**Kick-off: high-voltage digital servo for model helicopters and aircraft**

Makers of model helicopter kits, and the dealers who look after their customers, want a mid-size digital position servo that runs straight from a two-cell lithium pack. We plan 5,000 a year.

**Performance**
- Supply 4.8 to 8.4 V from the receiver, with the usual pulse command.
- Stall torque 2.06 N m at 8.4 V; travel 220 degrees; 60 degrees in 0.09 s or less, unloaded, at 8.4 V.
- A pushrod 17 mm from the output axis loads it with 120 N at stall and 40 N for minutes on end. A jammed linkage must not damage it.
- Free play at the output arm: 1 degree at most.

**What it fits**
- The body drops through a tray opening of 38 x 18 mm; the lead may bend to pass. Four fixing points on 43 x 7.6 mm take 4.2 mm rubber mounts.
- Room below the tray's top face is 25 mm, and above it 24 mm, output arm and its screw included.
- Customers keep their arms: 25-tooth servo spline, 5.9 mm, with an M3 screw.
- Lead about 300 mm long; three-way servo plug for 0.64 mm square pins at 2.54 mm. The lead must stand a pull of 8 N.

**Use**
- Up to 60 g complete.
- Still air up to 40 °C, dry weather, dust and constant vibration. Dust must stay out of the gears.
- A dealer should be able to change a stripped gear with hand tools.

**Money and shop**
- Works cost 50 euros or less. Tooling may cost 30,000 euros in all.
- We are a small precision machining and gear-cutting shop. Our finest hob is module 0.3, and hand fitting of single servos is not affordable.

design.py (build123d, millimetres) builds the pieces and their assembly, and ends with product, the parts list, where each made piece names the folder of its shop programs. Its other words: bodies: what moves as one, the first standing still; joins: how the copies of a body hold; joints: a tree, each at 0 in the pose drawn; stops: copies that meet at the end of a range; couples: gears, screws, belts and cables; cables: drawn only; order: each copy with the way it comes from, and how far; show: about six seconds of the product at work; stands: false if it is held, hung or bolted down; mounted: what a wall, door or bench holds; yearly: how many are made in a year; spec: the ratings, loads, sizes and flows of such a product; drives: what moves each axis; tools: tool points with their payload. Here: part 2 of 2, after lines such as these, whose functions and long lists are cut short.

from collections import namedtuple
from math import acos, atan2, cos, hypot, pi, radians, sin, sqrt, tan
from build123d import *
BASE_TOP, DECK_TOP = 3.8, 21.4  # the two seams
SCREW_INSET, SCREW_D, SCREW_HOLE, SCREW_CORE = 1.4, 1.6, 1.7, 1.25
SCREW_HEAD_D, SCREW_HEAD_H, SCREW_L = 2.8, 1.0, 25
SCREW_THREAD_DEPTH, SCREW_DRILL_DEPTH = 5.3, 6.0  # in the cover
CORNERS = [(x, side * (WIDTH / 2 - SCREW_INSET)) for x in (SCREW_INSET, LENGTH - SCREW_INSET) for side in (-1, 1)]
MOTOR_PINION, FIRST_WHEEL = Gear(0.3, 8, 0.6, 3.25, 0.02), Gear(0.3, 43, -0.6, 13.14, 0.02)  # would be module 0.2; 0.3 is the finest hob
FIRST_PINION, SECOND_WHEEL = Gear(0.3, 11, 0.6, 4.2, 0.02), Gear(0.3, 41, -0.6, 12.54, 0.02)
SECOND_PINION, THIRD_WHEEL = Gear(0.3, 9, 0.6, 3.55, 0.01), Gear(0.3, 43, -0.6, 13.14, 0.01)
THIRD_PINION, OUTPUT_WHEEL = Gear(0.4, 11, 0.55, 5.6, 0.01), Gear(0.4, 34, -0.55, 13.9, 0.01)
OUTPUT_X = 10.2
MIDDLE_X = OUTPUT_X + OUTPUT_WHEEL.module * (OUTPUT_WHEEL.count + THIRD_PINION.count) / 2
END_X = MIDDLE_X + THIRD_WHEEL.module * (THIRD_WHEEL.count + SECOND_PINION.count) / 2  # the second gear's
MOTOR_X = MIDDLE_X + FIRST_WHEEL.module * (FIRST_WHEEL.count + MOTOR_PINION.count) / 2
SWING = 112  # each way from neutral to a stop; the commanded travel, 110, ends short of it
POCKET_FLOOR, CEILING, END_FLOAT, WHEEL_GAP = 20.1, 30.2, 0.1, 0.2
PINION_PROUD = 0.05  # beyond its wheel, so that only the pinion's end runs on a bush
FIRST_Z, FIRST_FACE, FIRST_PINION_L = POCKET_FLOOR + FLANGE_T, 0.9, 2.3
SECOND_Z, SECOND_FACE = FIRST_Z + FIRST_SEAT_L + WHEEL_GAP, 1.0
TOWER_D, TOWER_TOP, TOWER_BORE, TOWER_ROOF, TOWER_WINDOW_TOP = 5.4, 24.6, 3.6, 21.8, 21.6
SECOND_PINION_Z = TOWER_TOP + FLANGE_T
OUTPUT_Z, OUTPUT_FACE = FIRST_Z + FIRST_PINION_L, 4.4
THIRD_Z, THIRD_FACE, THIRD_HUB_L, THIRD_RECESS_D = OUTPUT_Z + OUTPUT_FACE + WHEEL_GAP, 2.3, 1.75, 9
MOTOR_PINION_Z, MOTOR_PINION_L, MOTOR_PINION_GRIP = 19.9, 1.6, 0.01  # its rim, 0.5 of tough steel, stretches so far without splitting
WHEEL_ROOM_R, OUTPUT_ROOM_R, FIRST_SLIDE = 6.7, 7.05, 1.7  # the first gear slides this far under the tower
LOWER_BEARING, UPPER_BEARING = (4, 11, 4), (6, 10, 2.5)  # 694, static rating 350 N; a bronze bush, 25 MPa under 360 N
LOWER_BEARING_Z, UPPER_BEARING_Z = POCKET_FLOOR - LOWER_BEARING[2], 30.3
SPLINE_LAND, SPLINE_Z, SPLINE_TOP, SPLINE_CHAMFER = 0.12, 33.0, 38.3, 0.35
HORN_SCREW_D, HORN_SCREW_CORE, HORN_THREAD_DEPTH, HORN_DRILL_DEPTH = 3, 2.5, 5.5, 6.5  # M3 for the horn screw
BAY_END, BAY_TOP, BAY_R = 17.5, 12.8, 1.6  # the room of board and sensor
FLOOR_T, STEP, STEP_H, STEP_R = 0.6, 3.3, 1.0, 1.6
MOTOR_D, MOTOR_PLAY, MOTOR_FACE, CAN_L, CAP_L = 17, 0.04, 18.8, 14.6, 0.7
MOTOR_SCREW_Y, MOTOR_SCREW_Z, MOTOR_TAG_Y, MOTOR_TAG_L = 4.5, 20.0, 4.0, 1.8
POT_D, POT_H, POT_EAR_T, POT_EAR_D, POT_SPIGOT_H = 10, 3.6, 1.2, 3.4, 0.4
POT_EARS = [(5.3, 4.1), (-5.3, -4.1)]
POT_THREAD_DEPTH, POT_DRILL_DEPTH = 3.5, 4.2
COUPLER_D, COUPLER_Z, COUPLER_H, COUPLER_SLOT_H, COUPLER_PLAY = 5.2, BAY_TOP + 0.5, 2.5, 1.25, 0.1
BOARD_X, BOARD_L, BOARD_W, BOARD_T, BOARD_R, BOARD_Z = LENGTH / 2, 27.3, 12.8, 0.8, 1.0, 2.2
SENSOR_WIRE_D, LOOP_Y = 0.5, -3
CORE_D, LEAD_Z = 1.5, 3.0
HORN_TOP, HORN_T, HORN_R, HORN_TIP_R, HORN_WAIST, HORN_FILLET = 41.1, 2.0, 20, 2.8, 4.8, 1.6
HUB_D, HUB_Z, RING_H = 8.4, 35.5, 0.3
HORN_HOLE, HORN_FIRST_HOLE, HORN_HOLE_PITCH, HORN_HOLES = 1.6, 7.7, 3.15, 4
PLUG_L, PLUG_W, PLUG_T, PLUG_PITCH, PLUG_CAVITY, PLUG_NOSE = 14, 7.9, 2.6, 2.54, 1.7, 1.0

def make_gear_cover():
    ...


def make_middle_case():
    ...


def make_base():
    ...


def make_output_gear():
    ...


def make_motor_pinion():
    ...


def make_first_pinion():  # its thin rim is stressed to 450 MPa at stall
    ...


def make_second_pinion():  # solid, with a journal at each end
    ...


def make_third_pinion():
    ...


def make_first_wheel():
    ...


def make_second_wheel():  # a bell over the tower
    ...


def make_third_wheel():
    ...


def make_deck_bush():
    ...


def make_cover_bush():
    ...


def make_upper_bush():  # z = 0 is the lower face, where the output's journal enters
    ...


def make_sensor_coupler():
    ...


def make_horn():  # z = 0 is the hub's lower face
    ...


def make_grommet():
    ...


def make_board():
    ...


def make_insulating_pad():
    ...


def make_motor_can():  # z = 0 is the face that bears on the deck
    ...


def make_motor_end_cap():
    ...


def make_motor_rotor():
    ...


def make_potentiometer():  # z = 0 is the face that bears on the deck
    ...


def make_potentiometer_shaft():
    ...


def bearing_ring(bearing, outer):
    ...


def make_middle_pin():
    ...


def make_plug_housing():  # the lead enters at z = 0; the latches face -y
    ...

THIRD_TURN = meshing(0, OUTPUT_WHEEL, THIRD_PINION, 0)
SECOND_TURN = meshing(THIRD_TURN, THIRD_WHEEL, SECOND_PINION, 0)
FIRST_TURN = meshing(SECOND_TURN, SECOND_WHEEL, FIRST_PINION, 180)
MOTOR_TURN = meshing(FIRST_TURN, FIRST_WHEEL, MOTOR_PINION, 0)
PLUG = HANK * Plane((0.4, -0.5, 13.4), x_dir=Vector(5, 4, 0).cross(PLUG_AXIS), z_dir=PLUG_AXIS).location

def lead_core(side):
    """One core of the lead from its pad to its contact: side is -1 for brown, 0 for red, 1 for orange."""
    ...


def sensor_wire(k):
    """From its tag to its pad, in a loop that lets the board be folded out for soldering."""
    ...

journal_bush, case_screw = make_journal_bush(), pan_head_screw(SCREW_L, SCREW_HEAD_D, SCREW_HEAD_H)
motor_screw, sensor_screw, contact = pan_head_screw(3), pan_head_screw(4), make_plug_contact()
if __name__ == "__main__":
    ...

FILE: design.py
    assembly = Compound(children=[
        Location() * make_middle_case(),  # Middle case-1
        Location() * make_gear_cover(),  # Gear cover-1
        Location() * make_base(),  # Base-1
        *[Location((x, y, STEP_H), (180, 0, 0)) * case_screw for x, y in CORNERS],  # Case screw
        Location((MIDDLE_X, 0, POCKET_FLOOR)) * make_deck_bush(),  # Deck bush-1
        Location((MIDDLE_X, 0, CEILING), (180, 0, 0)) * make_cover_bush(),  # Cover bush-1
        Location((END_X, 0, TOWER_TOP)) * journal_bush,  # Journal bush-1
        Location((END_X, 0, CEILING), (180, 0, 0)) * journal_bush,  # Journal bush-2
        Location((MIDDLE_X, 0, MOTOR_FACE)) * make_middle_pin(),  # Middle pin-1
        Location((MOTOR_X, 0, MOTOR_FACE)) * make_motor_can(),  # Motor can-1
        Location((MOTOR_X, 0, MOTOR_FACE - CAN_L)) * make_motor_end_cap(),  # Motor end cap-1
        Location((MOTOR_X, 0, MOTOR_FACE)) * make_motor_rotor(),  # Motor rotor-1
        *[Location((MOTOR_X, side * MOTOR_SCREW_Y, MOTOR_SCREW_Z)) * motor_screw for side in (-1, 1)],  # Motor screw
        Location((MOTOR_X, 0, MOTOR_PINION_Z), (0, 0, MOTOR_TURN)) * make_motor_pinion(),  # Motor pinion-1
        Location((MIDDLE_X, 0, FIRST_Z + PINION_PROUD), (0, 0, FIRST_TURN)) * make_first_wheel(),  # First wheel-1
        Location((MIDDLE_X, 0, FIRST_Z), (0, 0, FIRST_TURN)) * make_first_pinion(),  # First pinion-1
        Location((END_X, 0, SECOND_Z), (0, 0, SECOND_TURN)) * make_second_wheel(),  # Second wheel-1
        Location((END_X, 0, SECOND_PINION_Z), (0, 0, SECOND_TURN)) * make_second_pinion(),  # Second pinion-1
        Location((MIDDLE_X, 0, THIRD_Z), (0, 0, THIRD_TURN)) * make_third_wheel(),  # Third wheel-1
        Location((MIDDLE_X, 0, OUTPUT_Z), (0, 0, THIRD_TURN)) * make_third_pinion(),  # Third pinion-1
        Location((OUTPUT_X, 0, 0)) * make_output_gear(),  # Output gear-1
        Location((OUTPUT_X, 0, LOWER_BEARING_Z)) * bearing_ring(LOWER_BEARING, True),  # Lower bearing outer ring-1
        Location((OUTPUT_X, 0, LOWER_BEARING_Z)) * bearing_ring(LOWER_BEARING, False),  # Lower bearing inner ring-1
        Location((OUTPUT_X, 0, UPPER_BEARING_Z)) * make_upper_bush(),  # Upper bush-1
        Location((OUTPUT_X, 0, HUB_Z)) * make_horn(),  # Horn-1
        Location((OUTPUT_X, 0, BAY_TOP)) * make_potentiometer(),  # Potentiometer-1
        Location((OUTPUT_X, 0, BAY_TOP)) * make_potentiometer_shaft(),  # Potentiometer shaft-1
        *[Location((OUTPUT_X + x, y, BAY_TOP - POT_EAR_T), (180, 0, 0)) * sensor_screw for x, y in POT_EARS],  # Sensor screw
        Location((OUTPUT_X, 0, COUPLER_Z)) * make_sensor_coupler(),  # Sensor coupler-1
        Location((0, 0, BOARD_Z)) * make_board(),  # Board-1
        Location((BOARD_X, 0, FLOOR_T)) * make_insulating_pad(),  # Insulating pad-1
        Location() * make_grommet(),  # Grommet-1
        PLUG * make_plug_housing(),  # Plug housing-1
        *[PLUG * Location((side * PLUG_PITCH, 0, 0)) * contact for side in (-1, 0, 1)],  # Plug contact
    ])

ALUMINIUM, GEAR_STEEL, BRONZE = "aluminium 6061-T6", "case-hardening steel 16MnCr5", "phosphor bronze"
TOUGH_STEEL = "alloy steel 42CrMo4"  # as toughened, for the first mesh: 1000 MPa on the flanks at stall, 580 at the rated torque
MOTOR = "coreless motor 17 x 15, 8.4 V, 1.6 A rated, 40500 rpm, 1.2 ohm, 1.98 mN m an ampere (13.8 mN m at stall), shaft 1.5 stepped to 1"
POT = "servo potentiometer 5 kOhm linear, 10 mm, 270 degrees, flatted shaft 2"
B694 = "ball bearing 694ZZ 4 x 11 x 4"
JR_PLUG = "JR servo plug, 3 female crimp contacts at 2.54, 22 AWG"
Z = [0, 0, 1]
OUTER_HOLE = [OUTPUT_X, -(HORN_FIRST_HOLE + (HORN_HOLES - 1) * HORN_HOLE_PITCH), HORN_TOP]


def tapped(x, y, start, end, d=SCREW_D, pitch=0.35):
    return {"male": False, "d": d, "pitch": pitch, "from": [x, y, start], "to": [x, y, end]}


def spindle(name, x, z):
    return {"name": name, "type": "hinge", "on": "case", "moves": name, "at": [x, 0, z], "axis": Z}


def couple(follows, drive, pinion, wheel, between):
    return {"follows": follows, "drive": drive, "ratio": -wheel.count / pinion.count, "between": between}


def put(*copies, way=1, travel=15):
    return {"put": list(copies), "from": [0, 0, way], "travel": travel}


product = {
    "name": "Digital RC servo",
    "yearly": 5000,
    "pieces": {
        "Gear cover": {"folder": "gear_cover", "material": ALUMINIUM, "finish": "#2b2b30 anodised",
                       "threads": [tapped(x, y, DECK_TOP, DECK_TOP + SCREW_THREAD_DEPTH) for x, y in CORNERS]},
        "Middle case": {"folder": "middle_case", "material": ALUMINIUM, "finish": "#d8323c anodised",
                        "threads": [tapped(OUTPUT_X + x, y, BAY_TOP, BAY_TOP + POT_THREAD_DEPTH) for x, y in POT_EARS]},
        "Base": {"folder": "base", "material": ALUMINIUM, "finish": "#2b2b30 anodised"},
        "Output gear": {"folder": "output_gear", "material": GEAR_STEEL, "finish": "steel",
                        "threads": [tapped(0, 0, SPLINE_TOP, SPLINE_TOP - HORN_THREAD_DEPTH, HORN_SCREW_D, 0.5)]},
        "Third wheel": {"folder": "third_wheel", "material": GEAR_STEEL, "finish": "steel"},
        "Third pinion": {"folder": "third_pinion", "material": GEAR_STEEL, "finish": "steel"},
        "Second wheel": {"folder": "second_wheel", "material": GEAR_STEEL, "finish": "steel"},
        "Second pinion": {"folder": "second_pinion", "material": GEAR_STEEL, "finish": "steel"},
        "First wheel": {"folder": "first_wheel", "material": TOUGH_STEEL, "finish": "steel"},
        "First pinion": {"folder": "first_pinion", "material": GEAR_STEEL, "finish": "steel"},
        "Motor pinion": {"folder": "motor_pinion", "material": TOUGH_STEEL, "finish": "steel"},
        "Deck bush": {"folder": "deck_bush", "material": BRONZE, "finish": "bronze"},
        "Cover bush": {"folder": "cover_bush", "material": BRONZE, "finish": "bronze"},
        "Journal bush": {"folder": "journal_bush", "material": BRONZE, "finish": "bronze"},
        "Upper bush": {"folder": "upper_bush", "material": BRONZE, "finish": "bronze"},
        "Sensor coupler": {"folder": "sensor_coupler", "material": "acetal (POM)", "finish": "white plastic"},
        "Horn": {"folder": "horn", "material": "PA6-GF30", "finish": "#38383c plastic"},
        "Grommet": {"folder": "grommet", "material": "rubber NBR", "finish": "black rubber"},
        "Insulating pad": {"folder": "insulating_pad", "material": "silicone", "finish": "grey rubber"},
        "Board": {"folder": "board", "material": "FR4", "finish": "green plastic"},
        "Motor can": {"bought": MOTOR, "material": "steel", "finish": "nickel", "grams": 13,
                      "threads": [tapped(0, side * MOTOR_SCREW_Y, 0, -2.5) for side in (-1, 1)]},
        "Motor end cap": {"bought": MOTOR, "material": "PA6-GF30", "finish": "black plastic", "grams": 0.7},
        "Motor rotor": {"bought": MOTOR, "material": "steel", "finish": "steel", "grams": 0.25},
        "Potentiometer": {"bought": POT, "material": "PBT-GF30", "finish": "black plastic", "grams": 0.6},
        "Potentiometer shaft": {"bought": POT, "material": "brass", "finish": "brass", "grams": 0.2},
        "Lower bearing outer ring": {"bought": B694, "material": "bearing steel 100Cr6", "finish": "steel", "grams": 1.15},
        "Lower bearing inner ring": {"bought": B694, "material": "bearing steel 100Cr6", "finish": "steel", "grams": 0.55},
        "Middle pin": {"bought": "hardened and ground pin 2 h5 x 12.5, 60 HRC", "material": "bearing steel 100Cr6", "finish": "steel", "grams": 0.31},
        "Case screw": {"bought": "miniature pan head screw M1.6 x 25, head 2.8, cross recess", "material": "steel", "finish": "nickel", "grams": 0.4,
                       "threads": [{"male": True, "d": SCREW_D, "pitch": 0.35, "from": [0, 0, 0], "to": [0, 0, -SCREW_L]}]},
        "Motor screw": {"bought": "ISO7045 M1.6x3"},
        "Sensor screw": {"bought": "ISO7045 M1.6x4"},
        "Plug housing": {"bought": JR_PLUG, "material": "PA6", "finish": "black plastic", "grams": 0.2},
        "Plug contact": {"bought": JR_PLUG, "material": "brass", "finish": "gold", "grams": 0.08},
    },
    "bodies": {
        "case": ["Middle case-1"],
        "output": ["Output gear-1", "Horn-1", "Lower bearing inner ring-1", "Sensor coupler-1", "Potentiometer shaft-1"],
        "third gear": ["Third pinion-1", "Third wheel-1"],
        "second gear": ["Second pinion-1", "Second wheel-1"],
        "first gear": ["First pinion-1", "First wheel-1"],
        "rotor": ["Motor rotor-1", "Motor pinion-1"],
    },
    "joins": [
        *[[name, "Middle case-1", "press"] for name in ("Deck bush-1", "Journal bush-1")],
        *[[name, "Gear cover-1", "press"] for name in ("Cover bush-1", "Journal bush-2")],
        *[[f"{name} wheel-1", f"{name} pinion-1", "press"] for name in ("First", "Second", "Third")],
        ["Motor pinion-1", "Motor rotor-1", "press"],
        ["Horn-1", "Output gear-1", "press"],  # a finger-tight push; the spline carries the torque
        ["Lower bearing outer ring-1", "Middle case-1", "press"],
        ["Upper bush-1", "Gear cover-1", "press"],
        ["Board-1", "Motor end cap-1", "solder"],
        ["Insulating pad-1", "Base-1", "glue"],
    ],
    "joints": [
        {**spindle("output", OUTPUT_X, OUTPUT_Z), "range": [-SWING, SWING]},
        spindle("third gear", MIDDLE_X, THIRD_Z),
        spindle("second gear", END_X, THIRD_Z),
        spindle("first gear", MIDDLE_X, SECOND_Z),
        spindle("rotor", MOTOR_X, MOTOR_FACE),
    ],
    "stops": [{"joint": "output", "at": end, "between": ["Output gear-1", "Gear cover-1"]} for end in (-SWING, SWING)],
    "couples": [
        couple("third gear", "output", THIRD_PINION, OUTPUT_WHEEL, ["Third pinion-1", "Output gear-1"]),
        couple("second gear", "third gear", SECOND_PINION, THIRD_WHEEL, ["Second pinion-1", "Third wheel-1"]),
        couple("first gear", "second gear", FIRST_PINION, SECOND_WHEEL, ["First pinion-1", "Second wheel-1"]),
        couple("rotor", "first gear", MOTOR_PINION, FIRST_WHEEL, ["Motor pinion-1", "First wheel-1"]),
    ],
    # Peak: the board caps the motor at 5.3 A, 10.5 mN m; x 296 x 0.72 (friction 0.1) = 2.24 N m. The upper bush takes 0.11: 2.13, 3% over the rating.
    # Speed: 40500 rpm / 296 = 60 degrees in 0.073 s
    "drives": [{"joint": "output", "by": ["Motor can-1", "Motor rotor-1"], "rated": 0.69, "peak": 2.06, "speed": 820, "brake": False}],
    "tools": [{"on": "Horn-1", "at": OUTER_HOLE, "payload_kg": 4}],
    # Rail VBAT, 4.8 to 8.4 V, 0.35 A running and 4.3 A at stall: from the receiver through the plug, red (plus) and brown (ground) cores, to J1.
    # Rail +3V3, 10 mA: regulator U1 on the board, for the controller U2, the current amplifier U5, the potentiometer and the thermistor.
    # Motor: bridge Q1 to Q4 with the gate drivers U3 and U4, by its two tags soldered into the board. U2 reads its current on the shunt R1 through U5, caps it
    # at 5.3 A, and at 1.6 A after 0.6 s of blocking; it cuts back further once the thermistor R2 beside the can reads 85 C.
    # Potentiometer: three wires to RV1, the wiper to U2's converter.
    # Command pulse: orange core to U2's timer. No brake, fan or stop button: the drive stops when the supply goes.
    "cables": [
        *[{"d": CORE_D, "finish": finish, "through": lead_core(side)} for side, finish in ((-1, "#4f2a26 plastic"), (0, "#e8322e plastic"), (1, "#ffb020 plastic"))],
        *[{"d": SENSOR_WIRE_D, "finish": finish, "through": sensor_wire(k)} for k, finish in ((-1, "black plastic"), (0, "white plastic"), (1, "red plastic"))],
    ],
    # Lead and sensor wires are soldered to the board before it goes in; the gears are greased; all screws take thread locker
    "order": [
        put("Middle case-1"),
        put("Deck bush-1", "Journal bush-1"),
        put("Lower bearing outer ring-1", "Lower bearing inner ring-1"),
        # one gripper holds the first gear in its place while the motor comes up from a nest below and the other drops the pin through the gear
        {"group": "first gear", "steps": [put("First pinion-1"), put("First wheel-1", way=-1)]},
        {"put": ["@first gear"], "path": [[-FIRST_SLIDE, 0, 0], [0, 0, 15]]},
        {"group": "motor", "steps": [put("Motor can-1", "Motor end cap-1", "Motor rotor-1"), put("Motor pinion-1")]},
        put("@motor", way=-1, travel=25),
        put("Middle pin-1", travel=20),
        put("Motor screw-1", "Motor screw-2"),
        {"group": "second gear", "steps": [put("Second pinion-1"), put("Second wheel-1", way=-1)]},
        put("@second gear"),
        # the third wheel reaches under the spline, so these two go down side by side, each in a gripper of its own
        {"group": "third gear", "steps": [put("Third pinion-1"), put("Third wheel-1")]},
        {"group": "last mesh", "steps": [put("Output gear-1"), {"put": ["@third gear"], "from": [1, 0, 0], "travel": 15}]},
        put("@last mesh", travel=20),
        {"group": "cover", "steps": [put("Gear cover-1"), put("Cover bush-1", "Journal bush-2", way=-1),
                                     put("Upper bush-1", way=-1)]},
        put("@cover", travel=20),
        # the output is held at neutral, and the coupler, set to the sensor's centre, is pushed on its tang
        {"group": "sensor", "steps": [put("Potentiometer-1", "Potentiometer shaft-1"), put("Sensor coupler-1")]},
        put("@sensor", way=-1, travel=20),
        put("Sensor screw-1", "Sensor screw-2", way=-1, travel=20),
        put("Board-1", way=-1),
        put("Grommet-1", way=-1),
        {"group": "base", "steps": [put("Base-1"), put("Insulating pad-1")]},
        put("@base", way=-1),
        put(*[f"Case screw-{k}" for k in (1, 2, 3, 4)], way=-1, travel=30),
        put("Horn-1"),
        {"put": ["Plug housing-1", "Plug contact-1", "Plug contact-2", "Plug contact-3"], "from": [0, -1, 0], "travel": 20},
    ],
    "show": [
        {"move": {"output": 60}, "seconds": 1}, {"move": {"output": -60}, "seconds": 1.2}, {"move": {"output": 105}, "seconds": 1.5},
        {"move": {"output": -105}, "seconds": 1.6}, {"move": {"output": 0}, "seconds": 1},
    ],
    "stands": False,
    "mounted": ["Gear cover-1"],
    "spec": {
        "grams": 45,
        "volts": 8.4,
        "loads": [{"joint": "output", "newton_metres": 2.06}, {"on": "Horn-1", "newtons": 120, "way": [1, 0, 0], "at": OUTER_HOLE}],
    },
}
